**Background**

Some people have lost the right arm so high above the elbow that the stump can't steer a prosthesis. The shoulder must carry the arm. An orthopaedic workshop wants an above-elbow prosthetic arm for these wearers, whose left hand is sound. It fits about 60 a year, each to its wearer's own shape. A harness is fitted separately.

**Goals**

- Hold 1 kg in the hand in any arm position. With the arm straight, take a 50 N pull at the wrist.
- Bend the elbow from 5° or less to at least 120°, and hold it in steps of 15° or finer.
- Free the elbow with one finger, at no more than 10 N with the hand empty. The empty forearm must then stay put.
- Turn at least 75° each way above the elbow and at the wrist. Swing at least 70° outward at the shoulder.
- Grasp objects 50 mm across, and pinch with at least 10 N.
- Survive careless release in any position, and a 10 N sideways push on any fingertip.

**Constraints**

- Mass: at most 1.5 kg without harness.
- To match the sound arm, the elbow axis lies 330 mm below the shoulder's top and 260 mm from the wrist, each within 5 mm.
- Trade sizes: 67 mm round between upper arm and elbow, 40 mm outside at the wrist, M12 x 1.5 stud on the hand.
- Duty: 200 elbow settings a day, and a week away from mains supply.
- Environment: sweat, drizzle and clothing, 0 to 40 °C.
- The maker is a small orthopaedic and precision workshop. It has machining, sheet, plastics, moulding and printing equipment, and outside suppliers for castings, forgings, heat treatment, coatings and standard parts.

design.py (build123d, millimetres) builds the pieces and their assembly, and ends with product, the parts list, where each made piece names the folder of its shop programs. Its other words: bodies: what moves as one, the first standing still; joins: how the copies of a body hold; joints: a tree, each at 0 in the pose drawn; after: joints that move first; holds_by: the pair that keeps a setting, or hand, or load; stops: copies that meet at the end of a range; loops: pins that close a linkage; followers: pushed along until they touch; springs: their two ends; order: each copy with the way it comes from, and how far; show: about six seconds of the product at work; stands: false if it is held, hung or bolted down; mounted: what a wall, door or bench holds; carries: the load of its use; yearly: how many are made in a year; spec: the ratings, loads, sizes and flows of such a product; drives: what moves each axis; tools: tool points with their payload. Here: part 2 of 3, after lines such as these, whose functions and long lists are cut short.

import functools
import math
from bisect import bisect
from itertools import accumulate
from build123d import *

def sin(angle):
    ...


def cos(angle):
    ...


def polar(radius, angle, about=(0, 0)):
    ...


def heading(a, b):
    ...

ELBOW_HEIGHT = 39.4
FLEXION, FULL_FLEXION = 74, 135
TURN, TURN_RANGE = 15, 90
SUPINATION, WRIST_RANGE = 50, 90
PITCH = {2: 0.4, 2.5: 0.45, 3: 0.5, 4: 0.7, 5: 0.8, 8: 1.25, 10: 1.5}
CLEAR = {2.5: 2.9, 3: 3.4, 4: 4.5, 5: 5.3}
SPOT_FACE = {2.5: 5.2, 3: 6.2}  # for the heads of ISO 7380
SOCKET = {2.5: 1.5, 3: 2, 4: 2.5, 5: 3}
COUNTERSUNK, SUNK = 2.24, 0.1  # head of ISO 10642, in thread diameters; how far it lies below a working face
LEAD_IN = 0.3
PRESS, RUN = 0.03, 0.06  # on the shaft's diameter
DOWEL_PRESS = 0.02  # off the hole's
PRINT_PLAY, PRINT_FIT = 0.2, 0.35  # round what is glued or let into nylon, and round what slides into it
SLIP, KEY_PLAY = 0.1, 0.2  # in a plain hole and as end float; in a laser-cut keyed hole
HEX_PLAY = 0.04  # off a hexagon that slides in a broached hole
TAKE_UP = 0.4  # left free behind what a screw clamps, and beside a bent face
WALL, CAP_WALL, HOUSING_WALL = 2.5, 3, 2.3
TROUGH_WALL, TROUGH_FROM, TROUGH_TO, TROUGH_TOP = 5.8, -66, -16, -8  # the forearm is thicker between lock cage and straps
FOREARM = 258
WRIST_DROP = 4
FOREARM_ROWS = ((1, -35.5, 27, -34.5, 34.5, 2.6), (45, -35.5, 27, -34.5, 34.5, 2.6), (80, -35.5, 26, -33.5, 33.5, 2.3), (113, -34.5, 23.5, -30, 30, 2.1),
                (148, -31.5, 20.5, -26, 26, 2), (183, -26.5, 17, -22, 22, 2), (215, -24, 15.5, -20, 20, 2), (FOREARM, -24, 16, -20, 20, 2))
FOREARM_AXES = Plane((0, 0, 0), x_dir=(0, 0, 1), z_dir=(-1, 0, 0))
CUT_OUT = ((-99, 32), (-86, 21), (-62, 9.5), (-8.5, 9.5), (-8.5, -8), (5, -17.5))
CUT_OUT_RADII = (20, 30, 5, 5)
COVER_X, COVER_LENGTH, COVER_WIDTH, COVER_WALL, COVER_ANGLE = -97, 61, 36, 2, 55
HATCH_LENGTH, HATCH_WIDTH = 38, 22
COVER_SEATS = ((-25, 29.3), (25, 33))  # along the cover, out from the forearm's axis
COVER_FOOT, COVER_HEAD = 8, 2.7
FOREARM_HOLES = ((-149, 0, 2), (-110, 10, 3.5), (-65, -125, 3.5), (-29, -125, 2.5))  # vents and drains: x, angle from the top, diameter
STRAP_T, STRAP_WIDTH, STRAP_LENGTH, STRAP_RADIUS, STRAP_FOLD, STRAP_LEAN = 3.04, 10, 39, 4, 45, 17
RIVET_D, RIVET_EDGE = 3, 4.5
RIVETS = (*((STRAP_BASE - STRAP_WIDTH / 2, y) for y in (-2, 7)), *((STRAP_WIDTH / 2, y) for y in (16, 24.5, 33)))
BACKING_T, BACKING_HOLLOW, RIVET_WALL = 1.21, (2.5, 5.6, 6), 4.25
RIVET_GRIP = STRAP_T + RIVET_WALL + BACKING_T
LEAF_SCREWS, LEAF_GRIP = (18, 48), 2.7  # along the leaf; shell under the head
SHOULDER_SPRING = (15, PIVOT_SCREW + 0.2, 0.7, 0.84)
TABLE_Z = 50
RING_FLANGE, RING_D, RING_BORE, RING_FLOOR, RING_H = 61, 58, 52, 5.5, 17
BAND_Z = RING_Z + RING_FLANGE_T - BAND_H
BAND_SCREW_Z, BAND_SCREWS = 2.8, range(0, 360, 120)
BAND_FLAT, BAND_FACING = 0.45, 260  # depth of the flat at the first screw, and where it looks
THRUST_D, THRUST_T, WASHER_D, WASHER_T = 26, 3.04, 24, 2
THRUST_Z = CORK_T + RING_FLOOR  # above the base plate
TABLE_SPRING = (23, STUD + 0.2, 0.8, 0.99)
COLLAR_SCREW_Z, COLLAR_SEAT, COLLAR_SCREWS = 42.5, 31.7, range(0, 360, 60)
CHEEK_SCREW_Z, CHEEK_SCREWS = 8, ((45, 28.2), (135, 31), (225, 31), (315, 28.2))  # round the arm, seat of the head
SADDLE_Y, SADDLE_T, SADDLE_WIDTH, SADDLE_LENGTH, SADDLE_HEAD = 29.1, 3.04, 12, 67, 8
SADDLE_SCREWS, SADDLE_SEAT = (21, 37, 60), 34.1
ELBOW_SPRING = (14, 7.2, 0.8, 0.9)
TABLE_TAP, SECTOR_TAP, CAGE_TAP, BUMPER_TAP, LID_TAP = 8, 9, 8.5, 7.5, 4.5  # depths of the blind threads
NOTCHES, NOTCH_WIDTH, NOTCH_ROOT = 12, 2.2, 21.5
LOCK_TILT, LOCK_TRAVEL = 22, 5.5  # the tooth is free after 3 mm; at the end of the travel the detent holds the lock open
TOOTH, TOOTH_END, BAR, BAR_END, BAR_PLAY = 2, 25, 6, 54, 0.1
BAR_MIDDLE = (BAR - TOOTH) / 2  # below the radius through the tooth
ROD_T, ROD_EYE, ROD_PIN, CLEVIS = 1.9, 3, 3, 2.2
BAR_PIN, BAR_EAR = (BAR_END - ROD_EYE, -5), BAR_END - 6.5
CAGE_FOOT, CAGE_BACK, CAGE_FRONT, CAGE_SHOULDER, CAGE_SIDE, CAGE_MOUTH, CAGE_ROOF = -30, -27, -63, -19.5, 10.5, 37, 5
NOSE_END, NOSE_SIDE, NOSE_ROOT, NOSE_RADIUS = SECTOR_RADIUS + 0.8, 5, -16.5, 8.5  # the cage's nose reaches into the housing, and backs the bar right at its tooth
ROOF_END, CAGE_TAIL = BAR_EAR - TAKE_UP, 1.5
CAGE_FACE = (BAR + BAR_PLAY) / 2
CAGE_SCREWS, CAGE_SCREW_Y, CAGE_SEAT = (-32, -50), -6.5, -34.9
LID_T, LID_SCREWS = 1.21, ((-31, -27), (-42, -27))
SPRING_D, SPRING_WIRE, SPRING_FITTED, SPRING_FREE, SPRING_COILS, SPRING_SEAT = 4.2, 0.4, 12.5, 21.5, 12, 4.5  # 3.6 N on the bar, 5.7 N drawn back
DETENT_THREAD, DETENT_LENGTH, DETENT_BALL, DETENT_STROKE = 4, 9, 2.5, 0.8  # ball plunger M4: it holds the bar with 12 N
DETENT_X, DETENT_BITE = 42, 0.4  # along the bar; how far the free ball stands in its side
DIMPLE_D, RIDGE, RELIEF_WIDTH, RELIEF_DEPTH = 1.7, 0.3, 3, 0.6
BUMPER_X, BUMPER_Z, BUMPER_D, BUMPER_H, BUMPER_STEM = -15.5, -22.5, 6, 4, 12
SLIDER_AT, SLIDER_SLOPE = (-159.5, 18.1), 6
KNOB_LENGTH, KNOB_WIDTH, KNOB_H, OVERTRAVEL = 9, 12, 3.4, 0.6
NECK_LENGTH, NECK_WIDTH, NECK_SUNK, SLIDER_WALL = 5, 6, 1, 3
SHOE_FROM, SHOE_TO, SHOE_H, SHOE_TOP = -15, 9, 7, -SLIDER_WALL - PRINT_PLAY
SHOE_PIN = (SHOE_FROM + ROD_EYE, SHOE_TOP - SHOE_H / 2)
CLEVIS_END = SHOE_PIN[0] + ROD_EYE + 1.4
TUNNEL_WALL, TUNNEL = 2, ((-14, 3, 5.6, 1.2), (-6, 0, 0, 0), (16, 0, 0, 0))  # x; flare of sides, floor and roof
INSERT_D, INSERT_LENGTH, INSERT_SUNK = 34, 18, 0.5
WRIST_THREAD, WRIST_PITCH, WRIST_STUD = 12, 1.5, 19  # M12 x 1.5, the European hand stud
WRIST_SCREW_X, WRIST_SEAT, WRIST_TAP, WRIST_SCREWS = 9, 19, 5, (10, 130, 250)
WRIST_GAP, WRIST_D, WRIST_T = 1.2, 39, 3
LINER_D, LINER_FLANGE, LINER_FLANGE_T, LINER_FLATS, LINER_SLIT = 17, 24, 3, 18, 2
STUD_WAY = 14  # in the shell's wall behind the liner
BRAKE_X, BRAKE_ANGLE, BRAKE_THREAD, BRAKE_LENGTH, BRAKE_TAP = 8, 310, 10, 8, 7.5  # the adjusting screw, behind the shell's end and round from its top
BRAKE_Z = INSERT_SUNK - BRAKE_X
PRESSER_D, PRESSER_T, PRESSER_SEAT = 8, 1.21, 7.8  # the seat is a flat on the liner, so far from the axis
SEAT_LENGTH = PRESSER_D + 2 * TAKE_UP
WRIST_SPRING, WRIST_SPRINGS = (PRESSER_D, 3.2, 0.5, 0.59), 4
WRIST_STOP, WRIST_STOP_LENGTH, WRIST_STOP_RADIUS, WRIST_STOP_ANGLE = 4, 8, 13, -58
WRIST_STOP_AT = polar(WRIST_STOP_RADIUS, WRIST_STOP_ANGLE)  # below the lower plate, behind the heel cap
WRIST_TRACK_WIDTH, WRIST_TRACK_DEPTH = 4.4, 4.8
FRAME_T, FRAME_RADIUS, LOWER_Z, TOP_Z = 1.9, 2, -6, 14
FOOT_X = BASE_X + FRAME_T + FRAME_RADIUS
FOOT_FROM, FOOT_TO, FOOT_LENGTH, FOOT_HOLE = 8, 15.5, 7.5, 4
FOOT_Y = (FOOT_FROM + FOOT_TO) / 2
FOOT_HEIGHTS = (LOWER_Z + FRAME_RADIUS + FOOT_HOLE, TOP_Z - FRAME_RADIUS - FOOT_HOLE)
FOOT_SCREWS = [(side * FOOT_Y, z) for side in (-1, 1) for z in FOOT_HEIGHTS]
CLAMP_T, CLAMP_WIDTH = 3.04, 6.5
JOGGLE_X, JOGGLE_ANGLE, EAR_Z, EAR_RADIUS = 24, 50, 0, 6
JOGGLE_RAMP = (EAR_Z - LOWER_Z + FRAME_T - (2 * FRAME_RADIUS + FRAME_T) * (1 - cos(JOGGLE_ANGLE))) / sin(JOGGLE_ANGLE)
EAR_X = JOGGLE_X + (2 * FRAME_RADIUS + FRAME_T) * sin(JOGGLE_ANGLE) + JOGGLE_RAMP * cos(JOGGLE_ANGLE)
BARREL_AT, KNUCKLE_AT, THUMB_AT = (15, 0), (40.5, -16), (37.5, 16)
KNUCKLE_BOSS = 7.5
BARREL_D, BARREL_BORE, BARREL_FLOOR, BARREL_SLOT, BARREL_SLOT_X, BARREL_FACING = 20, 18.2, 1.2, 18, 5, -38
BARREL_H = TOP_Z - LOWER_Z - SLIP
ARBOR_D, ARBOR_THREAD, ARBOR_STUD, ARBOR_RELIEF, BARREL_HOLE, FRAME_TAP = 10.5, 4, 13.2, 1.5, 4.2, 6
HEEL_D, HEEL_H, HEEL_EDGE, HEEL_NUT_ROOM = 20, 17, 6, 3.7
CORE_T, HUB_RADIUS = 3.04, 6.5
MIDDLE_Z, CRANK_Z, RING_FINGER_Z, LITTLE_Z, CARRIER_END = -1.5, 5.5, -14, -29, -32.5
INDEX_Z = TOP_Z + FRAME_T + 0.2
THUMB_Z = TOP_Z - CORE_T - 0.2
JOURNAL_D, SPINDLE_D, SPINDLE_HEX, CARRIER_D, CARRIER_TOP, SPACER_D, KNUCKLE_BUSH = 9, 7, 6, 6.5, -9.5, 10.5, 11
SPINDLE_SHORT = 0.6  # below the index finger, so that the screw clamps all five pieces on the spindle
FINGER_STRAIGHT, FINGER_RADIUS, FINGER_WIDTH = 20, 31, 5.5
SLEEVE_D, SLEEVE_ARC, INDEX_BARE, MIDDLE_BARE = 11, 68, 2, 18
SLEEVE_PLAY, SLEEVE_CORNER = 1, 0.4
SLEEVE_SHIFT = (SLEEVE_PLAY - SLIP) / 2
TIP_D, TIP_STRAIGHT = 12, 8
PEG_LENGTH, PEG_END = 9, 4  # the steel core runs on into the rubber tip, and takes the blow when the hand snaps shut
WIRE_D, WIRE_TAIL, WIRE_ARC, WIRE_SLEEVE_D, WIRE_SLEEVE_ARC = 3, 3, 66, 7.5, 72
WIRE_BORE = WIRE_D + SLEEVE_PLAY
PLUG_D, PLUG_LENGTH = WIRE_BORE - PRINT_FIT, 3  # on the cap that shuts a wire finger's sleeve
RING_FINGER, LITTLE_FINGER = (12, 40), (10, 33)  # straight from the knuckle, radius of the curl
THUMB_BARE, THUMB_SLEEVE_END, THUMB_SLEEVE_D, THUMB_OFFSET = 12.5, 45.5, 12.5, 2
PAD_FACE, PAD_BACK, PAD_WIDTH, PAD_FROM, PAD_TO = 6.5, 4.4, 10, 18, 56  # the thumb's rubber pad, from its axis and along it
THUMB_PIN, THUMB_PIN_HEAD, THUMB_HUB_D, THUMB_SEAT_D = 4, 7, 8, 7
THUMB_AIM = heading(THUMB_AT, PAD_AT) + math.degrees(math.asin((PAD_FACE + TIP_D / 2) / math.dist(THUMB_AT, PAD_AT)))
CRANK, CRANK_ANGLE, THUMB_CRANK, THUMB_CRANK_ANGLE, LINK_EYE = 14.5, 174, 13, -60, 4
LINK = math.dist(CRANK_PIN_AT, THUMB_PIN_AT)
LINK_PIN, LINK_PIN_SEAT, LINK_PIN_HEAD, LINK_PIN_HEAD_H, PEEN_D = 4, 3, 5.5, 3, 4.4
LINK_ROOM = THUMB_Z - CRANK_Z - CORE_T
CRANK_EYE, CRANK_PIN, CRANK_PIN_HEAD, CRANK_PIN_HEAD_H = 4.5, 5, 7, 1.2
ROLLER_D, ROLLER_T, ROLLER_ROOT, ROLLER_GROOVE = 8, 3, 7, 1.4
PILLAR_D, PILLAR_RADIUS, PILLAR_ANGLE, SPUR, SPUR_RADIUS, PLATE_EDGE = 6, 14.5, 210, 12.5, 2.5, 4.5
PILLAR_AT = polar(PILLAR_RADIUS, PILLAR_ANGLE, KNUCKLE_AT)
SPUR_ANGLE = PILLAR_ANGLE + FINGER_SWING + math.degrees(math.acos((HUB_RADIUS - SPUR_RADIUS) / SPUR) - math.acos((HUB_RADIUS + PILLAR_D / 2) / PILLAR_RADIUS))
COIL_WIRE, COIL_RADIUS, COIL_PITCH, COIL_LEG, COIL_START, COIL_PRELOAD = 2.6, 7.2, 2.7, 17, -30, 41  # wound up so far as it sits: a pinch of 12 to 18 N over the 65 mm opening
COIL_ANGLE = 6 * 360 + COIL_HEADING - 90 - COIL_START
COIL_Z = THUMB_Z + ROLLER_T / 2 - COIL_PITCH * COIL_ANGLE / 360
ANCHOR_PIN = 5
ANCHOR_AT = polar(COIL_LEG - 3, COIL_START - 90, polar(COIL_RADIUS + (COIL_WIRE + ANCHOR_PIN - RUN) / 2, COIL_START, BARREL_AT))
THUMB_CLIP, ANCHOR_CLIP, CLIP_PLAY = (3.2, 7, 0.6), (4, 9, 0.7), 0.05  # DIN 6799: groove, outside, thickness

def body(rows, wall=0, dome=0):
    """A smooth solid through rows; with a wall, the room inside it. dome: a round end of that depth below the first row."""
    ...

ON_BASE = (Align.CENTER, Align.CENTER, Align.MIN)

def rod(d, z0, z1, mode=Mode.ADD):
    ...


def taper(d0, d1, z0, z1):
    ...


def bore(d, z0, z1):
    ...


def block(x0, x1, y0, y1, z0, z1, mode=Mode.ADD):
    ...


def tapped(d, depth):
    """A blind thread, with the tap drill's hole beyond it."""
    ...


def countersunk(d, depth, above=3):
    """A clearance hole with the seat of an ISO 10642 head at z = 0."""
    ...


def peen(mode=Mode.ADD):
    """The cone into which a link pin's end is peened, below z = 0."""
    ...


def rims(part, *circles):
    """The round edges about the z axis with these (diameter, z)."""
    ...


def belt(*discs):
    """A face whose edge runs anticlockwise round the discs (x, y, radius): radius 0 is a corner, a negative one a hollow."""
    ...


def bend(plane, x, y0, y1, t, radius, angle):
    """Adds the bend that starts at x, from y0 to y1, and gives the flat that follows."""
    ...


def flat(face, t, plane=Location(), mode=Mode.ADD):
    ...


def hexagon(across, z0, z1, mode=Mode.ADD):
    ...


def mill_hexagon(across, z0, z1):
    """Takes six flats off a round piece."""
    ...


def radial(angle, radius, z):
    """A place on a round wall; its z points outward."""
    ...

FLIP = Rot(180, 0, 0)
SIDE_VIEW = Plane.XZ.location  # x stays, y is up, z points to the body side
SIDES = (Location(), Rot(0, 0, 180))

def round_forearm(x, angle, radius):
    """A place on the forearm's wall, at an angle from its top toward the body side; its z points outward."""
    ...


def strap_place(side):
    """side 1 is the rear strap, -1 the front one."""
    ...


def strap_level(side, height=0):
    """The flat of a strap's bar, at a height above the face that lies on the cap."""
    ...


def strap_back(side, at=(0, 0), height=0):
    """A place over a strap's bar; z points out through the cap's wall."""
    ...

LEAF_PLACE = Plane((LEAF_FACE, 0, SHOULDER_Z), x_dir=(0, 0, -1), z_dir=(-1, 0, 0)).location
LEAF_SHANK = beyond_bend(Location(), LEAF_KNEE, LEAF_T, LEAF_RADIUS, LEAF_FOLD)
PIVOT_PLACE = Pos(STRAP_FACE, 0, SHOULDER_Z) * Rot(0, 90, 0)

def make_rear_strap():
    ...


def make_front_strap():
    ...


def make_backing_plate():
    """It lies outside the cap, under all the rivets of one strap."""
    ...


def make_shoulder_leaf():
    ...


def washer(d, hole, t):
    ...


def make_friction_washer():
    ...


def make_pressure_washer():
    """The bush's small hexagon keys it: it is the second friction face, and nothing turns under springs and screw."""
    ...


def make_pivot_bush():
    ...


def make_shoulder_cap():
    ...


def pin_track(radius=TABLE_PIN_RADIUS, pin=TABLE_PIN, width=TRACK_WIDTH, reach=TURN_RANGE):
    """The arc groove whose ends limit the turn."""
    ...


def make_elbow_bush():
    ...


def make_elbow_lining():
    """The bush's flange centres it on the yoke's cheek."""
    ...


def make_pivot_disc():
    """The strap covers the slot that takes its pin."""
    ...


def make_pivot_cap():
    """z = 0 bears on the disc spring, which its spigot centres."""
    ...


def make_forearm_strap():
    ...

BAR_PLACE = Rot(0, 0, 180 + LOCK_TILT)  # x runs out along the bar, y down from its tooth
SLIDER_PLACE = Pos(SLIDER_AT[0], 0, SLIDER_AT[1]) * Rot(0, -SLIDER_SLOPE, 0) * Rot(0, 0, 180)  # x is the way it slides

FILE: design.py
def along_bar(x, y=BAR_MIDDLE):
    return polar(y, 270 + LOCK_TILT, polar(x, 180 + LOCK_TILT))


# The rod is a straight link, pinned to the bar's ear and to the slider's shoe.
ROD_FROM, ROD_DRAWN = along_bar(*BAR_PIN), along_bar(BAR_PIN[0] + LOCK_TRAVEL, BAR_PIN[1])
ROD_TO = polar(SHOE_PIN[1], 90 + SLIDER_SLOPE, polar(SHOE_PIN[0], 180 + SLIDER_SLOPE, SLIDER_AT))
ROD = math.dist(ROD_FROM, ROD_TO)
ROD_SPAN, ROD_SKEW = math.dist(ROD_DRAWN, ROD_TO), heading(ROD_DRAWN, ROD_TO) - 180 - SLIDER_SLOPE
SLIDER_TRAVEL = math.sqrt(ROD**2 - (ROD_SPAN * sin(ROD_SKEW)) ** 2) - ROD_SPAN * cos(ROD_SKEW)
DIMPLE_X = DETENT_X - LOCK_TRAVEL
CLEVIS_FLOOR = BAR_PIN[1] + ROD_EYE + 0.6


def bar_outline(ear_from=BAR_EAR, hollow=0):
    top, ear, r = -TOOTH / 2, BAR_PIN[1] - ROD_EYE, 1.7
    return belt((NOTCH_ROOT + TOOTH / 2, 0, TOOTH / 2), (ear_from - hollow, top - hollow, -hollow), (ear_from, ear, 0), (BAR_END - r, ear + r, r),
                (BAR_END - r, top + BAR - r, r), (TOOTH_END + 6, top + BAR - 2, 2), (TOOTH_END, TOOTH / 2 + 3.5, -3.5))


def bar_relief():
    """The detent's ball stands free in it until the tooth is out of the sector."""
    return belt(*((x, BAR_MIDDLE, RELIEF_WIDTH / 2) for x in (DIMPLE_X + (DIMPLE_D + RELIEF_WIDTH) / 2 + RIDGE, DETENT_X + 0.5)))


def make_locking_bar():
    """Tooth and flanks run in grease. The ear, which takes the rod's pin, is left soft."""
    with BuildPart() as bar:
        flat(bar_outline(), BAR, Pos(0, 0, -BAR / 2))
        block(BAR_EAR, BAR_END, BAR_PIN[1] - ROD_EYE, CLEVIS_FLOOR, -CLEVIS / 2, CLEVIS / 2, Mode.SUBTRACT)
        with Locations(BAR_PIN):
            bore(ROD_PIN - DOWEL_PRESS, -BAR, BAR)
        flat(bar_relief(), RELIEF_DEPTH, Pos(0, 0, BAR / 2 - RELIEF_DEPTH), Mode.SUBTRACT)
        with Locations((DIMPLE_X, BAR_MIDDLE, BAR / 2)):
            Cone(0, DIMPLE_D / 2, DIMPLE_D / 2, align=(Align.CENTER, Align.CENTER, Align.MAX), mode=Mode.SUBTRACT)
    return bar.part


NOSE_STEP = (along_bar(CAGE_MOUTH, -CAGE_ROOF), (CAGE_BACK, CAGE_SHOULDER))  # the cage is narrow beyond this line


def cage_outline():
    root, tail = (CAGE_BACK, NOSE_ROOT), along_bar((-CAGE_FRONT - CAGE_TAIL * sin(LOCK_TILT)) / cos(LOCK_TILT), -CAGE_TAIL)
    with BuildSketch() as outline:
        Polygon((CAGE_FRONT, CAGE_FOOT), (CAGE_BACK, CAGE_FOOT), root, along_bar(NOSE_END, 0), along_bar(NOSE_END, -CAGE_ROOF), along_bar(ROOF_END - 1, -CAGE_ROOF), tail, align=None)
        fillet([v for v in outline.vertices() if math.dist((v.X, v.Y), root) > 1], 1)
        fillet(outline.vertices().sort_by_distance(root)[0], NOSE_RADIUS)
    return outline.face()


def cage_channel():
    end, half, r = BAR_END + LOCK_TRAVEL, (BAR + BAR_PLAY) / 2, 1.7
    return belt((NOTCH_ROOT, BAR_MIDDLE - half, 0), (end - r, BAR_MIDDLE - half + r, r), (end - r, BAR_MIDDLE + half - r, r), (NOTCH_ROOT, BAR_MIDDLE + half, 0)).moved(BAR_PLACE)


def cage_gap():
    """The opening in the roof, for the bar's ear and the rod."""
    r = 3.4
    x0, x1, y0, y1 = ROOF_END + r, BAR_END + LOCK_TRAVEL - r, -CAGE_ROOF, 0.7
    return belt((x0, y0, r), (x1, y0, r), (x1, y1, r), (x0, y1, r)).moved(BAR_PLACE)


def make_lock_cage():
    with BuildPart() as cage:
        flat(cage_outline(), CAGE_FACE + CAGE_SIDE, Pos(0, 0, -CAGE_FACE))
        for pocket in (cage_channel(), cage_gap()):
            flat(pocket, 2 * CAGE_FACE, Pos(0, 0, -CAGE_FACE), Mode.SUBTRACT)
        with Locations(Pos(*NOSE_STEP[0]) * Rot(0, 0, heading(*NOSE_STEP))):
            block(-10, 20, 0, 15, NOSE_SIDE, CAGE_SIDE, Mode.SUBTRACT)
        with Locations(along_bar(DETENT_X)):
            bore(DETENT_THREAD, 0, CAGE_SIDE)
        with Locations(BAR_PLACE * Pos(BAR_END, BAR_MIDDLE) * Rot(0, 90, 0)):
            bore(SPRING_SEAT, 0, SPRING_FITTED)
        with Locations(*(Pos(x, CAGE_FOOT, -CAGE_SCREW_Y) * Rot(90, 0, 0) for x in CAGE_SCREWS)):
            tapped(4, CAGE_TAP)
        with Locations(Pos(CAGE_BACK, BUMPER_Z) * Rot(0, 90, 0)):
            tapped(3, BUMPER_TAP)
        with Locations(*(Pos(x, y, -CAGE_FACE) * FLIP for x, y in LID_SCREWS)):
            tapped(2.5, LID_TAP)
    return cage.part


def make_cage_lid():
    with BuildPart() as lid:
        flat(cage_outline(), LID_T)
        with Locations(*LID_SCREWS):
            bore(CLEAR[2.5], 0, LID_T)
    return lid.part


def make_lock_spring():
    return washer(SPRING_D, SPRING_D - 2 * SPRING_WIRE, SPRING_FITTED)


def make_lock_rod():
    with BuildPart() as link:
        flat(belt((0, 0, ROD_EYE), (ROD, 0, ROD_EYE)), ROD_T)
        with Locations((0, 0), (ROD, 0)):
            bore(ROD_PIN + SLIP, 0, ROD_T)
    return link.part


def shoe_plan():
    with BuildSketch() as plan:
        with Locations(((SHOE_FROM + SHOE_TO) / 2, 0)):
            Rectangle(SHOE_TO - SHOE_FROM, BAR)
        chamfer(plan.vertices().group_by(Axis.X)[-1], 1.2)
    return plan.face()


def make_slider_shoe():
    """It runs in a tunnel under the forearm's roof, which holds it for the slider's screw."""
    bottom = SHOE_TOP - SHOE_H
    with BuildPart() as shoe:
        flat(shoe_plan(), SHOE_H, Pos(0, 0, bottom))
        flat(belt((SHOE_FROM, 0, CLEVIS / 2), (CLEVIS_END - CLEVIS / 2, 0, CLEVIS / 2)), SHOE_H, Pos(0, 0, bottom), Mode.SUBTRACT)
        block(-(NECK_LENGTH + PRINT_PLAY) / 2, (NECK_LENGTH + PRINT_PLAY) / 2, -BAR, BAR, SHOE_TOP - NECK_SUNK, SHOE_TOP, Mode.SUBTRACT)
        bore(2.5, bottom, SHOE_TOP)
        with Locations(Pos(SHOE_PIN[0], 0, SHOE_PIN[1]) * Rot(90, 0, 0)):
            bore(ROD_PIN - DOWEL_PRESS, -BAR, BAR)
    return shoe.part


def make_slider():
    """It goes on from outside; its neck keys into the shoe."""
    with BuildPart() as slider:
        with BuildSketch():
            RectangleRounded(KNOB_LENGTH, KNOB_WIDTH, 1)
        extrude(amount=KNOB_H)
        chamfer(slider.edges().group_by(Axis.Z)[-1], 0.4)
        with BuildSketch():
            RectangleRounded(NECK_LENGTH, NECK_WIDTH, 1)
        extrude(amount=SHOE_TOP - NECK_SUNK)
        chamfer(slider.faces().sort_by(Axis.Z)[0].edges(), 0.2)
        with Locations((0, 0, KNOB_H - SUNK)):
            countersunk(2.5, 10)
    return slider.part


def shoe_tunnel(wall=0):
    """The shoe's way, with a funnel that finds it as the lock is pushed in; with a wall, the boss round it."""
    with BuildPart() as tunnel:
        for x, sides, floor, roof in TUNNEL:
            half, low, high = BAR / 2 + PRINT_PLAY + sides + wall, SHOE_TOP - SHOE_H - PRINT_PLAY - floor - wall, roof - SLIDER_WALL + 4 * wall
            with BuildSketch(Plane.YZ.offset(x)):
                Polygon((-half, low), (half, low), (half, high), (-half, high), align=None)
        loft(ruled=True)
    return SLIDER_PLACE * tunnel.part


# ================================================================ forearm and wrist
COVER_PLACE = round_forearm(COVER_X, 90 + COVER_ANGLE, 0)
WRIST_PLACE = Pos(-FOREARM, 0, -WRIST_DROP) * Rot(0, -90, 0)  # z runs out of the wrist, x is up


def forearm_body(wall):
    return FOREARM_AXES * body(FOREARM_ROWS, wall)


def make_forearm_shell():
    cover_seats = [COVER_PLACE * Pos(x, 0, seat) for x, seat in COVER_SEATS]
    insert_end = -INSERT_SUNK - INSERT_LENGTH
    with BuildPart() as trough:
        block(TROUGH_FROM, TROUGH_TO, -40, 40, -40, TROUGH_TOP)
        add(forearm_body(TROUGH_WALL), mode=Mode.SUBTRACT)
    with BuildPart() as room:
        add(forearm_body(WALL))
        add(trough.part, mode=Mode.SUBTRACT)
        add(shoe_tunnel(TUNNEL_WALL), mode=Mode.SUBTRACT)
        with Locations(SLIDER_PLACE):  # pad under the slider's recess
            block(-8, 8 + SLIDER_TRAVEL, -8, 8, -SLIDER_WALL, 5, Mode.SUBTRACT)
        with Locations(*cover_seats):
            bore(COVER_FOOT + 1, -5.5, 5)
        with Locations(WRIST_PLACE):
            bore(2 * INSERT_D, insert_end - 2.5, 1)  # collar for the insert
        for side in (-1, 1):  # seats for the straps
            block(-SADDLE_LENGTH - 2, 0, *sorted((side * (SADDLE_Y + 0.3), side * 40)), -SADDLE_WIDTH / 2 - 4, SADDLE_WIDTH / 2 + 4, Mode.SUBTRACT)
    with BuildPart() as shell:
        add(forearm_body(0))
        add(room.part, mode=Mode.SUBTRACT)
        with BuildSketch(Plane.XZ):
            with BuildLine():
                FilletPolyline(*CUT_OUT, radius=CUT_OUT_RADII)
                Polyline(CUT_OUT[-1], (CUT_OUT[-1][0], CUT_OUT[0][1]), CUT_OUT[0])
            make_face()
        extrude(amount=50, both=True, mode=Mode.SUBTRACT)
        block(-SADDLE_LENGTH - PRINT_PLAY, 0, -SADDLE_Y - SADDLE_T, SADDLE_Y + SADDLE_T, -SADDLE_WIDTH / 2 - PRINT_PLAY, SADDLE_WIDTH / 2 + PRINT_PLAY, Mode.SUBTRACT)
        block(-12, 0, -SADDLE_Y - SADDLE_T, SADDLE_Y + SADDLE_T, -SADDLE_HEAD - 0.4, SADDLE_HEAD + 0.4, Mode.SUBTRACT)
        with Locations(*(Pos(-x, side * SADDLE_SEAT, 0) * Rot(-90 * side, 0, 0) for x in SADDLE_SCREWS for side in (-1, 1))):
            bore(CLEAR[3], -4, 0)
            bore(SPOT_FACE[3], 0, 2)
        block(TROUGH_FROM - 1, TROUGH_TO + 1, -CAGE_SIDE - TAKE_UP, CAGE_FACE + LID_T + 2, CAGE_FOOT, CAGE_FOOT + 2, Mode.SUBTRACT)  # bed for the lock cage
        with Locations(*(Pos(x, CAGE_SCREW_Y, CAGE_SEAT) * FLIP for x in CAGE_SCREWS)):
            countersunk(4, 5)
        add(shoe_tunnel(), mode=Mode.SUBTRACT)
        for length, width, floor in ((KNOB_LENGTH, KNOB_WIDTH, -PRINT_PLAY), (NECK_LENGTH, NECK_WIDTH, SHOE_TOP)):  # the slider's recess and slot
            with BuildSketch(SLIDER_PLACE * Pos(SLIDER_TRAVEL / 2, 0, floor)):
                RectangleRounded(length + SLIDER_TRAVEL + 2 * OVERTRAVEL, width + PRINT_FIT + PRINT_PLAY, 1.2)
            extrude(amount=8, mode=Mode.SUBTRACT)
        with BuildSketch(COVER_PLACE):
            RectangleRounded(HATCH_LENGTH, HATCH_WIDTH, 5)
        extrude(amount=50, mode=Mode.SUBTRACT)
        with Locations(*cover_seats):
            bore(COVER_FOOT + 2 * PRINT_PLAY, 0, 6)
            bore(3.5, -6, 0)  # for a heat-set insert M2.5
        for x, angle, d in FOREARM_HOLES:
            with Locations(round_forearm(x, angle, 0)):
                bore(d, 18, 45)
        with Locations(WRIST_PLACE):
            bore(INSERT_D + PRINT_FIT, insert_end, 0)
            bore(STUD_WAY, insert_end - 4, 0)
        with Locations(round_forearm(BRAKE_X - FOREARM, BRAKE_ANGLE, 0)):
            bore(BRAKE_THREAD + 0.5, 0, INSERT_D)
        with Locations(*(round_forearm(WRIST_SCREW_X - FOREARM, angle, WRIST_SEAT) for angle in WRIST_SCREWS)):
            bore(CLEAR[2.5], -4, 0)
            bore(SPOT_FACE[2.5], 0, 2)
    return shell.part


def make_forearm_cover():
    with BuildPart() as cover:
        with BuildSketch(COVER_PLACE):
            RectangleRounded(COVER_LENGTH, COVER_WIDTH, 4)
        extrude(amount=50)
        add(forearm_body(-COVER_WALL), mode=Mode.INTERSECT)
        add(forearm_body(-0.1), mode=Mode.SUBTRACT)
        with Locations(*(COVER_PLACE * Pos(x, 0, seat) for x, seat in COVER_SEATS)):
            rod(COVER_FOOT, 0, COVER_WALL + 0.3)
            with Locations((0, 0, COVER_HEAD)):
                countersunk(2.5, 5)
    return cover.part


def wrist_insert_turned():
    """z = 0 is its outer face."""
    with BuildPart() as insert:
        rod(INSERT_D, -INSERT_LENGTH, 0)
        bore(LINER_D, -INSERT_LENGTH, 0)
        chamfer(rims(insert, (INSERT_D, 0), (INSERT_D, -INSERT_LENGTH), (LINER_D, 0)), LEAD_IN)
    return insert.part


def make_wrist_insert():
    """The adjusting screw stands on x. The slot in its back keys the liner's flange, and bears the hand's pull. The groove in its face limits the hand's turn."""
    with BuildPart() as insert:
        add(wrist_insert_turned())
        block(-INSERT_D, INSERT_D, -LINER_FLATS / 2, LINER_FLATS / 2, -INSERT_LENGTH, LINER_FLANGE_T - INSERT_LENGTH, Mode.SUBTRACT)
        flat(pin_track(WRIST_STOP_RADIUS, WRIST_STOP, WRIST_TRACK_WIDTH, WRIST_RANGE), WRIST_TRACK_DEPTH,
             Rot(0, 0, BRAKE_ANGLE + WRIST_STOP_ANGLE - 90) * Pos(0, 0, -WRIST_TRACK_DEPTH), Mode.SUBTRACT)
        with Locations(radial(0, INSERT_D / 2, BRAKE_Z)):
            bore(BRAKE_THREAD, -BRAKE_TAP, 0)
            bore(BRAKE_THREAD - PITCH[BRAKE_THREAD], -INSERT_D / 2, 0)
        with Locations(*(radial(BRAKE_ANGLE - angle, INSERT_D / 2, INSERT_SUNK - WRIST_SCREW_X) for angle in WRIST_SCREWS)):
            tapped(2.5, WRIST_TAP)
    return insert.part


def wrist_liner_turned():
    """z = 0 is its outer face."""
    with BuildPart() as liner:
        rod(LINER_D - SLIP, -INSERT_LENGTH, 0)
        rod(LINER_FLANGE, -INSERT_LENGTH, LINER_FLANGE_T - INSERT_LENGTH)
        bore(WRIST_THREAD, -INSERT_LENGTH, 0)
        chamfer(rims(liner, (LINER_D - SLIP, 0)), 0.8)
    return liner.part


def make_wrist_liner():
    """A slit nut for the hand's stud: squeezed, it grips the thread and leaves it no play."""
    with BuildPart() as liner:
        add(wrist_liner_turned())
        with Locations(*SIDES):
            block(-LINER_FLANGE, LINER_FLANGE, (LINER_FLATS - SLIP) / 2, LINER_FLANGE, -INSERT_LENGTH, 0, Mode.SUBTRACT)
        block(PRESSER_SEAT, LINER_D, -LINER_D, LINER_D, BRAKE_Z - SEAT_LENGTH / 2, BRAKE_Z + SEAT_LENGTH / 2, Mode.SUBTRACT)
        block(-LINER_SLIT / 2, LINER_SLIT / 2, 0, LINER_FLANGE, -INSERT_LENGTH, 0, Mode.SUBTRACT)
    return liner.part


def make_wrist_presser():
    """It spreads the disc springs' force over the liner's flat."""
    with BuildPart() as presser:
        rod(PRESSER_D, 0, PRESSER_T)
    return presser.part


def make_wrist_disc():
    """z = 0 is its face toward the forearm, which it never touches; x and y are the hand's y and z."""
    relief = WRIST_THREAD - 2.2
    with BuildPart() as disc:
        rod(WRIST_D, 0, WRIST_T)
        rod(relief, -2 * WRIST_PITCH, 0)
        rod(WRIST_THREAD, -WRIST_STUD, -2 * WRIST_PITCH)
        chamfer(rims(disc, (WRIST_D, 0), (WRIST_D, WRIST_T)), LEAD_IN)
        chamfer(rims(disc, (WRIST_THREAD, -WRIST_STUD)), 1)
        with Locations(*(Pos(x, y, SUNK) * FLIP for x, y in FOOT_SCREWS)):
            countersunk(3, WRIST_T, SUNK)
        with Locations(WRIST_STOP_AT):
            bore(WRIST_STOP, 0, WRIST_T)
    return disc.part


# ================================================================ hand
BACKWARD = Rot(0, 0, 180)


def plate_foot():
    r = 2
    return belt((0, FOOT_FROM, 0), (FOOT_LENGTH - r, FOOT_FROM + r, r), (FOOT_LENGTH - r, FOOT_TO - r, r), (0, FOOT_TO, 0))


def feet(angle):
    """Folds a plate's two feet, which are screwed to the wrist disc."""
    for shift in (0, -2 * FOOT_Y):
        foot = bend(BACKWARD * Pos(0, shift), -FOOT_X, FOOT_FROM, FOOT_TO, FRAME_T, FRAME_RADIUS, angle)
        flat(plate_foot(), FRAME_T, foot)
        with Locations(foot * Pos(FOOT_HOLE, FOOT_Y)):
            bore(CLEAR[3], 0, FRAME_T)


def top_plate_outline():
    return belt((FOOT_X, FOOT_TO, 0), (FOOT_X, -FOOT_TO, 0), (*ANCHOR_AT, PLATE_EDGE), (*PILLAR_AT, PLATE_EDGE), (*KNUCKLE_AT, KNUCKLE_BOSS), (58.5, 2, -16), (*THUMB_AT, EAR_RADIUS))


def make_top_plate():
    with BuildPart() as plate:
        flat(top_plate_outline(), FRAME_T)
        feet(-90)
        for at, d in ((BARREL_AT, CLEAR[3]), (PILLAR_AT, CLEAR[3]), (KNUCKLE_AT, JOURNAL_D), (THUMB_AT, THUMB_PIN), (ANCHOR_AT, ANCHOR_PIN)):
            with Locations(at):
                bore(d, 0, FRAME_T)
    return plate.part


EAR_FROM, EAR_TO = THUMB_AT[1] - EAR_RADIUS, THUMB_AT[1] + EAR_RADIUS


def lower_plate_outline():
    return belt((FOOT_X, FOOT_TO, 0), (FOOT_X, -FOOT_TO, 0), (*ANCHOR_AT, PLATE_EDGE), (*PILLAR_AT, PLATE_EDGE), (*KNUCKLE_AT, KNUCKLE_BOSS), (JOGGLE_X + 4, EAR_FROM - 4, -4), (JOGGLE_X, EAR_TO, 0))


def plate_ramp():
    return belt((0, EAR_FROM, 0), (JOGGLE_RAMP, EAR_FROM, 0), (JOGGLE_RAMP, EAR_TO, 0), (0, EAR_TO, 0))


def plate_ear():
    return belt((0, EAR_FROM, 0), (THUMB_AT[0] - EAR_X, THUMB_AT[1], EAR_RADIUS), (0, EAR_TO, 0))


def make_lower_plate():
    with BuildPart() as plate:
        flat(lower_plate_outline(), FRAME_T)
        feet(90)
        ramp = bend(Location(), JOGGLE_X, EAR_FROM, EAR_TO, FRAME_T, FRAME_RADIUS, JOGGLE_ANGLE)
        flat(plate_ramp(), FRAME_T, ramp)
        ear = bend(ramp, JOGGLE_RAMP, EAR_FROM, EAR_TO, FRAME_T, FRAME_RADIUS, -JOGGLE_ANGLE)
        flat(plate_ear(), FRAME_T, ear)
        for at, d in ((BARREL_AT, CLEAR[ARBOR_THREAD]), (PILLAR_AT, CLEAR[3]), (KNUCKLE_AT, KNUCKLE_BUSH), (THUMB_AT, THUMB_PIN), (ANCHOR_AT, ANCHOR_PIN)):
            with Locations(at):
                bore(d, 0, TOP_Z)
    return plate.part


def make_foot_clamp():
    """It lies over one foot of each plate and takes their screws; y is the hand's z."""
    with BuildPart() as clamp:
        flat(belt(*((0, z, CLAMP_WIDTH / 2) for z in FOOT_HEIGHTS)), CLAMP_T)
        with Locations(*((0, z) for z in FOOT_HEIGHTS)):
            bore(3, 0, CLAMP_T)
    return clamp.part


def make_spring_barrel():
    with BuildPart() as barrel:
        rod(BARREL_D, 0, BARREL_H)
        bore(BARREL_BORE, BARREL_FLOOR, BARREL_H)
        bore(BARREL_HOLE, 0, BARREL_FLOOR)
        chamfer(rims(barrel, (BARREL_D, 0), (BARREL_BORE, BARREL_H)), LEAD_IN)
        block(BARREL_SLOT_X, BARREL_D, -BARREL_SLOT / 2, BARREL_SLOT / 2, 0, BARREL_H, Mode.SUBTRACT)  # way for the spring's legs
    return barrel.part


def make_arbor():
    """z = 0 stands on the barrel's floor."""
    top = TOP_Z - LOWER_Z - BARREL_FLOOR
    with BuildPart() as arbor:
        rod(ARBOR_D, 0, top)
        rod(ARBOR_THREAD - 1, -ARBOR_RELIEF, 0)
        rod(ARBOR_THREAD, -ARBOR_STUD, -ARBOR_RELIEF)
        chamfer(rims(arbor, (ARBOR_D, top), (ARBOR_THREAD, -ARBOR_STUD)), 0.5)
        with Locations((0, 0, top)):
            tapped(3, FRAME_TAP)
    return arbor.part


def make_pillar():
    top = TOP_Z - LOWER_Z
    with BuildPart() as pillar:
        rod(PILLAR_D, 0, top)
        chamfer(pillar.edges().filter_by(GeomType.CIRCLE), LEAD_IN)
        with Locations(Pos(0, 0, top), FLIP):
            tapped(3, FRAME_TAP)
    return pillar.part


def coil_point(angle, leg=0):
    """A point of the hand spring's wire: so far round the coil, and so far on along the leg there."""
    return (*polar(leg, COIL_START + angle + 90, polar(COIL_RADIUS, COIL_START + angle)), COIL_PITCH * angle / 360)


def make_hand_spring():
    steps = round(COIL_ANGLE / 20)
    legs = [COIL_LEG * k / 6 for k in range(1, 7)]
    points = [*(coil_point(0, -leg) for leg in reversed(legs)), *(coil_point(COIL_ANGLE * k / steps) for k in range(steps + 1)), *(coil_point(COIL_ANGLE, leg) for leg in legs)]
    with BuildPart() as spring:
        with BuildLine():
            path = Spline(*points)
        with BuildSketch(Plane(path @ 0, z_dir=path % 0)):
            Circle(COIL_WIRE / 2)
        sweep()
    return spring.part


def make_heel_cap():
    """It rounds off the heel of the hand under the glove; z = 0 lies on the lower plate."""
    with BuildPart() as heel:
        rod(HEEL_D, -HEEL_H, 0)
        fillet(rims(heel, (HEEL_D, -HEEL_H)), HEEL_EDGE)
        bore(10, -HEEL_NUT_ROOM, 0)
        bore(ARBOR_THREAD + 1, -HEEL_NUT_ROOM - 8, 0)  # for a heat-set insert M4
    return heel.part


SPINDLE_TOP = INDEX_Z + CORE_T - SPINDLE_SHORT


def finger_shaft_turned():
    """In the hand's own heights."""
    with BuildPart() as shaft:
        rod(CARRIER_D, CARRIER_END, CARRIER_TOP)
        rod(JOURNAL_D - RUN, CARRIER_TOP, MIDDLE_Z)
        rod(SPINDLE_D - RUN, MIDDLE_Z, SPINDLE_TOP)
        chamfer(rims(shaft, (CARRIER_D, CARRIER_END), (JOURNAL_D - RUN, MIDDLE_Z)), LEAD_IN)
        chamfer(rims(shaft, (SPINDLE_D - RUN, SPINDLE_TOP)), 0.6)
        with Locations((0, 0, SPINDLE_TOP)):
            tapped(3, FRAME_TAP + 1)
    return shaft.part

def make_finger_shaft():
    """The hexagon clocks fingers and crank, and stops them when the hand snaps shut: the bar is bought aged to H1025. The wire fingers are pressed in until they meet the jig's anvil."""
    with BuildPart() as shaft:
        add(finger_shaft_turned())
        mill_hexagon(SPINDLE_HEX - HEX_PLAY, MIDDLE_Z, SPINDLE_TOP)
        with Locations(*(radial(0, 0, z) for z in (RING_FINGER_Z, LITTLE_Z))):
            bore(WIRE_D - DOWEL_PRESS, -CARRIER_D, CARRIER_D)
    return shaft.part


def make_finger_bush():
    """z = 0 is the lower plate's upper face."""
    top = MIDDLE_Z - LOWER_Z - TAKE_UP
    with BuildPart() as bush:
        rod(KNUCKLE_BUSH + PRESS, -FRAME_T, 0)
        rod(KNUCKLE_BUSH + 2, 0, top)
        bore(JOURNAL_D, -FRAME_T, top)
        chamfer(rims(bush, (KNUCKLE_BUSH + PRESS, -FRAME_T), (JOURNAL_D, -FRAME_T), (KNUCKLE_BUSH + 2, top)), LEAD_IN)
    return bush.part


def make_finger_spacer():
    top = CRANK_Z - MIDDLE_Z - CORE_T
    with BuildPart() as spacer:
        rod(SPACER_D, 0, top)
        bore(SPINDLE_D + SLIP, 0, top)
        chamfer(spacer.edges().filter_by(GeomType.CIRCLE), LEAD_IN)
    return spacer.part


def make_finger_journal():
    foot = CRANK_Z + CORE_T
    with BuildPart() as journal:
        rod(SPACER_D, 0, TOP_Z - SLIP - foot)
        rod(JOURNAL_D - RUN, 0, INDEX_Z - foot)
        bore(SPINDLE_D, 0, INDEX_Z - foot)
        chamfer(rims(journal, (JOURNAL_D - RUN, INDEX_Z - foot), (SPINDLE_D, 0)), LEAD_IN)
    return journal.part


def core_peg(margin=0):
    """The tapered end of a core, from where it leaves its sleeve."""
    return belt((0, 0, FINGER_WIDTH / 2 + margin), (PEG_LENGTH - PEG_END / 2, 0, PEG_END / 2 + margin))


def make_finger_core():
    """The knuckle is its origin."""
    with BuildPart() as core:
        with BuildSketch() as outline:
            Circle(HUB_RADIUS)
            Rectangle(FINGER_STRAIGHT, FINGER_WIDTH, align=(Align.MIN, Align.CENTER))
            fillet([v for v in outline.vertices() if 0 < v.X < HUB_RADIUS], 8)
            with Locations((FINGER_STRAIGHT, FINGER_RADIUS)):
                SlotArc(Edge.make_circle(FINGER_RADIUS, start_angle=-90, end_angle=SLEEVE_ARC - 90), FINGER_WIDTH)
                with Locations(Rot(0, 0, SLEEVE_ARC) * Pos(0, -FINGER_RADIUS)):
                    add(core_peg())
        extrude(amount=CORE_T)
        hexagon(SPINDLE_HEX, 0, CORE_T, Mode.SUBTRACT)
    return core.part


def make_finger_crank():
    eye = polar(CRANK, CRANK_ANGLE)
    with BuildPart() as crank:
        with BuildSketch() as outline:
            add(belt((0, 0, HUB_RADIUS), (*eye, CRANK_EYE)))
            add(belt((0, 0, HUB_RADIUS), (*polar(SPUR, SPUR_ANGLE), SPUR_RADIUS)))
            fillet(outline.vertices().sort_by_distance(polar(HUB_RADIUS, (CRANK_ANGLE + SPUR_ANGLE) / 2))[0], 3)
        extrude(amount=CORE_T)
        hexagon(SPINDLE_HEX, 0, CORE_T, Mode.SUBTRACT)
        with Locations(eye):
            bore(CRANK_PIN, 0, CORE_T)
    return crank.part


def make_crank_pin():
    """z = 0 is the crank's underside. Link and roller run on it, and the top plate keeps them on."""
    top = THUMB_Z + ROLLER_T - CRANK_Z
    with BuildPart() as pin:
        rod(CRANK_PIN_HEAD, -CRANK_PIN_HEAD_H, 0)
        rod(CRANK_PIN + PRESS, 0, CORE_T - LEAD_IN)
        taper(CRANK_PIN + PRESS, CRANK_PIN - SLIP, CORE_T - LEAD_IN, CORE_T)
        rod(CRANK_PIN - SLIP, CORE_T, top)
        chamfer(rims(pin, (CRANK_PIN - SLIP, top)), LEAD_IN)
    return pin.part


def make_spring_roller():
    """The hand spring's leg rolls in its groove."""
    with BuildPart() as roller:
        rod(ROLLER_D, 0, ROLLER_T)
        bore(CRANK_PIN, 0, ROLLER_T)
        with Locations((0, 0, ROLLER_T / 2)):
            Torus(ROLLER_ROOT / 2 + ROLLER_GROOVE, ROLLER_GROOVE, mode=Mode.SUBTRACT)
    return roller.part


def make_thumb_core():
    eye, half = polar(THUMB_CRANK, THUMB_CRANK_ANGLE), FINGER_WIDTH / 2
    with BuildPart() as core:
        with BuildSketch():
            add(belt((0, 0, HUB_RADIUS), (*eye, LINK_EYE), (THUMB_BARE - 1, -half - 2, -2), (THUMB_SLEEVE_END, 0, half), (THUMB_BARE - 0.5, half + 8, -8)))
            with Locations((THUMB_SLEEVE_END, 0)):
                add(core_peg())
        extrude(amount=CORE_T)
        bore(THUMB_SEAT_D, 0, CORE_T)
        with Locations((*eye, CORE_T)):
            bore(LINK_PIN_SEAT, -CORE_T, 0)
            peen(Mode.SUBTRACT)
    return core.part


def make_thumb_hub():
    """z = 0 is the shoulder under the thumb."""
    bottom = EAR_Z + FRAME_T + TAKE_UP - THUMB_Z
    with BuildPart() as hub:
        rod(THUMB_HUB_D, bottom, 0)
        rod(THUMB_SEAT_D + PRESS, 0, CORE_T + SLIP)
        bore(THUMB_PIN, bottom, CORE_T + SLIP)
        chamfer(rims(hub, (THUMB_SEAT_D + PRESS, CORE_T + SLIP), (THUMB_PIN, CORE_T + SLIP), (THUMB_HUB_D, bottom)), LEAD_IN)
    return hub.part


THUMB_GROOVE, ANCHOR_GROOVE = EAR_Z - TAKE_UP, LOWER_Z - FRAME_T - TAKE_UP


def clipped_pin(d, clip, height):
    """It drops in through the top plate, and its clip's groove starts at this height in the hand; z = 0 is under its head."""
    groove, width = height - TOP_Z - FRAME_T, clip[2] + CLIP_PLAY
    with BuildPart() as pin:
        rod(THUMB_PIN_HEAD, 0, 1.5)
        rod(d - RUN, groove, 0)
        rod(clip[0], groove - width, groove)
        rod(d - RUN, groove - 2.2, groove - width)
        chamfer(rims(pin, (THUMB_PIN_HEAD, 1.5), (d - RUN, groove - 2.2)), LEAD_IN)
    return pin.part


def make_thumb_pin():
    return clipped_pin(THUMB_PIN, THUMB_CLIP, THUMB_GROOVE)


def make_anchor_pin():
    """The spring lies slack until the hand is complete; then its fixed leg is hooked round, and this pin drops in behind it."""
    return clipped_pin(ANCHOR_PIN, ANCHOR_CLIP, ANCHOR_GROOVE)


def make_link():
    with BuildPart() as link:
        flat(belt((0, 0, LINK_EYE), (LINK, 0, LINK_EYE)), FRAME_T)
        bore(CRANK_PIN, 0, FRAME_T)
        with Locations((LINK, 0)):
            bore(LINK_PIN, 0, FRAME_T)
    return link.part


def link_pin(shank):
    """z = 0 is the shoulder that stops on the thumb."""
    with BuildPart() as pin:
        rod(LINK_PIN_SEAT, -shank, 0)
        rod(LINK_PIN - RUN, 0, LINK_ROOM)
        rod(LINK_PIN_HEAD, LINK_ROOM, LINK_ROOM + LINK_PIN_HEAD_H)
        chamfer(rims(pin, (LINK_PIN_HEAD, LINK_ROOM + LINK_PIN_HEAD_H)), LEAD_IN)
    return pin.part


def make_link_pin():
    """As peened."""
    with BuildPart() as pin:
        add(link_pin(CORE_T))
        with Locations(Pos(0, 0, -CORE_T) * FLIP):
            peen()
    return pin.part


def curl(radius, angle):
    """The section of a curled digit, at an angle round the curl's centre; z runs toward the tip, y along the pivots."""
    return Rot(0, 0, angle) * Pos(0, -radius) * Plane.YZ.location


def core_way():
    """The section of the passage that runs right through a sleeve."""
    with BuildSketch() as section:
        with Locations((0, SLEEVE_SHIFT)):
            RectangleRounded(FINGER_WIDTH + SLEEVE_PLAY, CORE_T + SLEEVE_PLAY, SLEEVE_CORNER)
    return section.sketch


def finger_sleeve(bare):
    with BuildPart() as sleeve:
        with BuildSketch(curl(FINGER_RADIUS, bare)):
            Circle(SLEEVE_D / 2)
            add(core_way(), mode=Mode.SUBTRACT)
        revolve(revolution_arc=SLEEVE_ARC - bare)
    return sleeve.part


def make_index_sleeve():
    return finger_sleeve(INDEX_BARE)


def make_middle_sleeve():
    return finger_sleeve(MIDDLE_BARE)


def make_thumb_sleeve():
    """z runs along the thumb from its pivot."""
    with BuildPart() as sleeve:
        with Locations((0, 0, THUMB_BARE)):
            Cone(THUMB_SLEEVE_D / 2, TIP_D / 2, THUMB_SLEEVE_END - THUMB_BARE, align=ON_BASE)
        fillet(rims(sleeve, (THUMB_SLEEVE_D, THUMB_BARE)), 1)
        flat(core_way().face(), THUMB_SLEEVE_END, Pos(0, -THUMB_OFFSET), Mode.SUBTRACT)
        block(-TIP_D, -PAD_BACK, -TIP_D, TIP_D, PAD_FROM - TAKE_UP, THUMB_SLEEVE_END, Mode.SUBTRACT)  # bed of the pad
    return sleeve.part


def tip_socket(offset=0):
    """The room in a rubber tip for the core's end, which lies so far beside its axis."""
    with BuildPart() as socket:
        flat(core_peg(SLIP / 2), CORE_T + SLIP, Plane((0, -offset - (CORE_T + SLIP) / 2, 0), x_dir=(0, 0, 1), z_dir=(0, 1, 0)).location)
    return socket.part


def rubber_tip(offset):
    with BuildPart() as tip:
        rod(TIP_D, 0, TIP_STRAIGHT + TIP_D / 2)
        fillet(rims(tip, (TIP_D, TIP_STRAIGHT + TIP_D / 2)), TIP_D / 2 - 0.01)
        add(tip_socket(offset), mode=Mode.SUBTRACT)
    return tip.part


def make_finger_tip():
    return rubber_tip(0)


def make_thumb_tip():
    """A finger tip with a flat pad down the thumb's inner side. What is held lies across the pad, which reaches to midway between the two fingers."""
    with BuildPart() as tip:
        block(-PAD_FACE, -PAD_BACK, -PAD_WIDTH / 2, PAD_WIDTH / 2, PAD_FROM - THUMB_SLEEVE_END, PAD_TO - THUMB_SLEEVE_END)
        fillet(tip.edges().filter_by(Axis.X), 2)
        fillet(tip.faces().sort_by(Axis.X)[0].edges(), 1)
        add(rubber_tip(THUMB_OFFSET))
    return tip.part


def finger_wire(straight, radius):
    """The knuckle is its origin."""
    with BuildPart() as wire:
        with BuildLine():
            root = Line((-WIRE_TAIL, 0), (straight, 0))
            JernArc(root @ 1, root % 1, radius, WIRE_ARC)
        with BuildSketch(Plane.YZ.offset(-WIRE_TAIL)):
            Circle(WIRE_D / 2)
        sweep()
        chamfer(wire.faces().filter_by(GeomType.PLANE).edges(), LEAD_IN)
    return wire.part


def make_ring_wire():
    return finger_wire(*RING_FINGER)


def make_little_wire():
    return finger_wire(*LITTLE_FINGER)


def wire_sleeve(radius):
    with BuildPart() as sleeve:
        with BuildSketch(curl(radius + SLEEVE_SHIFT, 1)):
            Circle(WIRE_SLEEVE_D / 2)
            Circle(WIRE_BORE / 2, mode=Mode.SUBTRACT)
        revolve(revolution_arc=WIRE_SLEEVE_ARC - 1)
    return sleeve.part


def make_ring_sleeve():
    return wire_sleeve(RING_FINGER[1])


def make_little_sleeve():
    return wire_sleeve(LITTLE_FINGER[1])


def make_sleeve_cap():
    """The round end of ring and little finger; it goes in once the sleeve is glued on its wire."""
    with BuildPart() as cap:
        Sphere(WIRE_SLEEVE_D / 2, arc_size1=0, align=ON_BASE)
        rod(PLUG_D, -PLUG_LENGTH, 0)
        chamfer(rims(cap, (PLUG_D, -PLUG_LENGTH)), 0.5)
    return cap.part


# ================================================================ standard parts
def button_screw(d, length):
    head, height = 1.9 * d, 0.55 * d
    with BuildPart() as screw:
        with BuildSketch(Plane.XZ):
            with BuildLine():
                Polyline((0.38 * d, height), (0, height), (0, -length), (d / 2, -length), (d / 2, 0), (head / 2, 0), (head / 2, 0.15 * height))
                RadiusArc((head / 2, 0.15 * height), (0.38 * d, height), -d)
            make_face()
        revolve()
        hexagon(SOCKET[d], 0.4 * height, height, Mode.SUBTRACT)
    return screw.part


def countersunk_screw(d, length):
    head = COUNTERSUNK * d
    with BuildPart() as screw:
        Cone(d / 2, head / 2, (head - d) / 2, align=(Align.CENTER, Align.CENTER, Align.MAX))
        rod(d, -length, 0)
        hexagon(SOCKET[d], -0.4 * d, 0, Mode.SUBTRACT)
    return screw.part


def cap_screw(d, length, head, socket):
    with BuildPart() as screw:
        rod(head, 0, d)
        rod(d, -length, 0)
        hexagon(socket, d / 2, d, Mode.SUBTRACT)
    return screw.part


def set_screw(d, length):
    with BuildPart() as screw:
        rod(d, -length, 0)
        hexagon(d / 2, -0.4 * length, 0, Mode.SUBTRACT)
    return screw.part


def hex_bolt(d, length, across, height):
    with BuildPart() as bolt:
        hexagon(across, 0, height)
        rod(d, -length, 0)
    return bolt.part


def nut(d, across, height, collar=0):
    with BuildPart() as part:
        hexagon(across, 0, height)
        if collar:
            rod(across - 1, height, height + collar)
        bore(d, 0, height + collar)
    return part.part


def dowel(d, length):
    with BuildPart() as pin:
        rod(d, 0, length)
        chamfer(pin.edges().filter_by(GeomType.CIRCLE), d / 10)
    return pin.part


def rivet(d, grip):
    with BuildPart() as part:
        rod(d, -grip, 0)
        with Locations(Location(), Pos(0, 0, -grip) * FLIP):
            Cone(0.87 * d, 0.4 * d, 0.6 * d, align=ON_BASE)
    return part.part


def heat_set_insert(d, length):
    with BuildPart() as part:
        rod(d + 1, -length, 0)
        bore(d, -length, 0)
    return part.part


def e_clip(groove, d, t):
    with BuildPart() as clip:
        rod(d, 0, t)
        bore(groove, 0, t)
        block(0, d, -0.42 * groove, 0.42 * groove, 0, t, Mode.SUBTRACT)
    return clip.part


def disc_spring(d, hole, t, height):
    with BuildPart() as spring:
        with BuildSketch(Plane.XZ):
            Polygon((hole / 2, height - t), (d / 2, 0), (d / 2, t), (hole / 2, height), align=None)
        revolve()
    return spring.part


def ball_plunger():
    """z = 0 is the face from which its ball stands out."""
    with BuildPart() as plunger:
        rod(DETENT_THREAD, 0, DETENT_LENGTH)
        bore(DETENT_BALL + 0.04, 0, DETENT_BALL)
        hexagon(2, DETENT_LENGTH - 2, DETENT_LENGTH, Mode.SUBTRACT)
    return plunger.part


def ball(d):
    with BuildPart() as part:
        Sphere(d / 2)
    return part.part


def bumper_screw():
    with BuildPart() as screw:
        rod(BUMPER_D, 0, BUMPER_H)
        fillet(rims(screw, (BUMPER_D, BUMPER_H)), 0.5)
        rod(3, -BUMPER_STEM, 0)
    return screw.part


# ================================================================ assembly
FORE = Pos(0, 0, ELBOW_HEIGHT)
LOCK = FORE * SIDE_VIEW
ELBOW = FORE * Rot(0, 90 - FLEXION, 0)
UPPER = ELBOW * Rot(0, 0, -TURN)
WRIST = FORE * WRIST_PLACE
HAND = FORE * Plane((-FOREARM, 0, -WRIST_DROP), x_dir=(-1, 0, 0), z_dir=(0, sin(SUPINATION), cos(SUPINATION))).location
HAND_BASE = HAND * Pos(WRIST_GAP, 0) * Plane.YZ.location
BARREL, KNUCKLE = HAND * Pos(*BARREL_AT), HAND * Pos(*KNUCKLE_AT)
THUMB = HAND * Pos(*THUMB_AT, THUMB_Z) * Rot(0, 0, THUMB_AIM)
THUMB_AXIS = THUMB * Pos(0, 0, CORE_T / 2 + THUMB_OFFSET) * Plane.YZ.location
CURLS = [KNUCKLE * Pos(FINGER_STRAIGHT, FINGER_RADIUS, z + CORE_T / 2) for z in (INDEX_Z, MIDDLE_Z)]
WIRE_CURLS = [KNUCKLE * Pos(*RING_FINGER, RING_FINGER_Z), KNUCKLE * Pos(*LITTLE_FINGER, LITTLE_Z)]
COIL = BARREL * Pos(0, 0, COIL_Z)
PIVOTS = [UPPER * side * PIVOT_PLACE for side in SIDES]
STRAP_BACKS = [UPPER * strap_back(side) for side in (1, -1)]
RIVET_PLACES = [UPPER * strap_back(side, at, RIVET_WALL + BACKING_T) for side in (1, -1) for at in RIVETS]
INSERT = WRIST * Pos(0, 0, -INSERT_SUNK) * Rot(0, 0, -BRAKE_ANGLE)
PRESSER = INSERT * radial(0, PRESSER_SEAT, BRAKE_Z)
WRIST_SPRING_PLACES = [PRESSER * Pos(0, 0, PRESSER_T + k * WRIST_SPRING[3]) * turn for k in range(1, WRIST_SPRINGS, 2) for turn in (FLIP, Location())]
ELBOW_ENDS = [Rot(90, 0, 0), Rot(-90, 0, 0)]  # z points to the body side, and away from it
BAR_AXIS = LOCK * BAR_PLACE * Pos(BAR_END, BAR_MIDDLE) * Rot(0, 90, 0)
SLIDER = FORE * SLIDER_PLACE
DETENT = LOCK * Pos(*along_bar(DETENT_X), BAR / 2 - DETENT_BITE + DETENT_STROKE)
TABLE_SPRING_Z = TABLE_Z + THRUST_Z + THRUST_T
WASHER_Z = TABLE_SPRING_Z + 2 * TABLE_SPRING[3]
BAND = UPPER * Pos(0, 0, BAND_Z) * Rot(0, 0, BAND_FACING)
PIVOT_KEYS = [pivot * Rot(0, 0, side * (90 - STRAP_LEAN)) for pivot, side in zip(PIVOTS, (1, -1))]
LEAF_SCREW_PLACES = [UPPER * side * LEAF_PLACE * LEAF_SHANK * Pos(x, 0, -LEAF_GRIP) * FLIP for side in SIDES for x in LEAF_SCREWS]
BAND_SCREW_PLACES = [BAND * radial(angle, RING_FLANGE / 2 + 3, BAND_SCREW_Z) for angle in BAND_SCREWS]
COLLAR_SCREW_PLACES = [ELBOW * radial(angle, COLLAR_SEAT, COLLAR_SCREW_Z) for angle in COLLAR_SCREWS]
CHEEK_SCREW_PLACES = [ELBOW * radial(angle, seat, CHEEK_SCREW_Z) for angle, seat in CHEEK_SCREWS]
SADDLE_SCREW_PLACES = [FORE * end * Pos(-x, 0, SADDLE_SEAT) for end in ELBOW_ENDS for x in SADDLE_SCREWS]
WRIST_SCREW_PLACES = [FORE * round_forearm(WRIST_SCREW_X - FOREARM, angle, WRIST_SEAT) for angle in WRIST_SCREWS]
FRAME_SCREW_PLACES = [HAND * Pos(*PILLAR_AT, LOWER_Z - FRAME_T) * FLIP, *(HAND * Pos(*at, TOP_Z + FRAME_T) for at in (PILLAR_AT, BARREL_AT))]
TIP_PLACES = [centre * curl(FINGER_RADIUS, SLEEVE_ARC) for centre in CURLS]
SLEEVE_CAP_PLACES = [centre * curl(radius + SLEEVE_SHIFT, WIRE_SLEEVE_ARC) for centre, (_, radius) in zip(WIRE_CURLS, (RING_FINGER, LITTLE_FINGER))]
COVER_SEAT_PLACES = [FORE * COVER_PLACE * Pos(x, 0, seat) for x, seat in COVER_SEATS]

if __name__ == "__main__":
    leaf, friction_washer, pivot_bush, shoulder_spring = make_shoulder_leaf(), make_friction_washer(), make_pivot_bush(), disc_spring(*SHOULDER_SPRING)
    elbow_bush, pivot_disc, pivot_cap, forearm_strap = make_elbow_bush(), make_pivot_disc(), make_pivot_cap(), make_forearm_strap()
    foot_clamp, finger_core, finger_tip, pressure_washer = make_foot_clamp(), make_finger_core(), make_finger_tip(), make_pressure_washer()
    table_spring, elbow_spring, wrist_spring = disc_spring(*TABLE_SPRING), disc_spring(*ELBOW_SPRING), disc_spring(*WRIST_SPRING)
    backing_plate, elbow_lining, sleeve_cap = make_backing_plate(), make_elbow_lining(), make_sleeve_cap()
    assembly = Compound(children=[
        UPPER * make_shoulder_cap(),  # Shoulder cap-1
        UPPER * strap_place(1) * make_rear_strap(),  # Rear strap-1
        UPPER * strap_place(-1) * make_front_strap(),  # Front strap-1
        *[UPPER * strap_level(side, RIVET_WALL + BACKING_T * (side < 0)) * backing_plate for side in (1, -1)],  # Backing plate
        *[place * rivet(RIVET_D, RIVET_GRIP) for place in RIVET_PLACES],  # Strap rivet
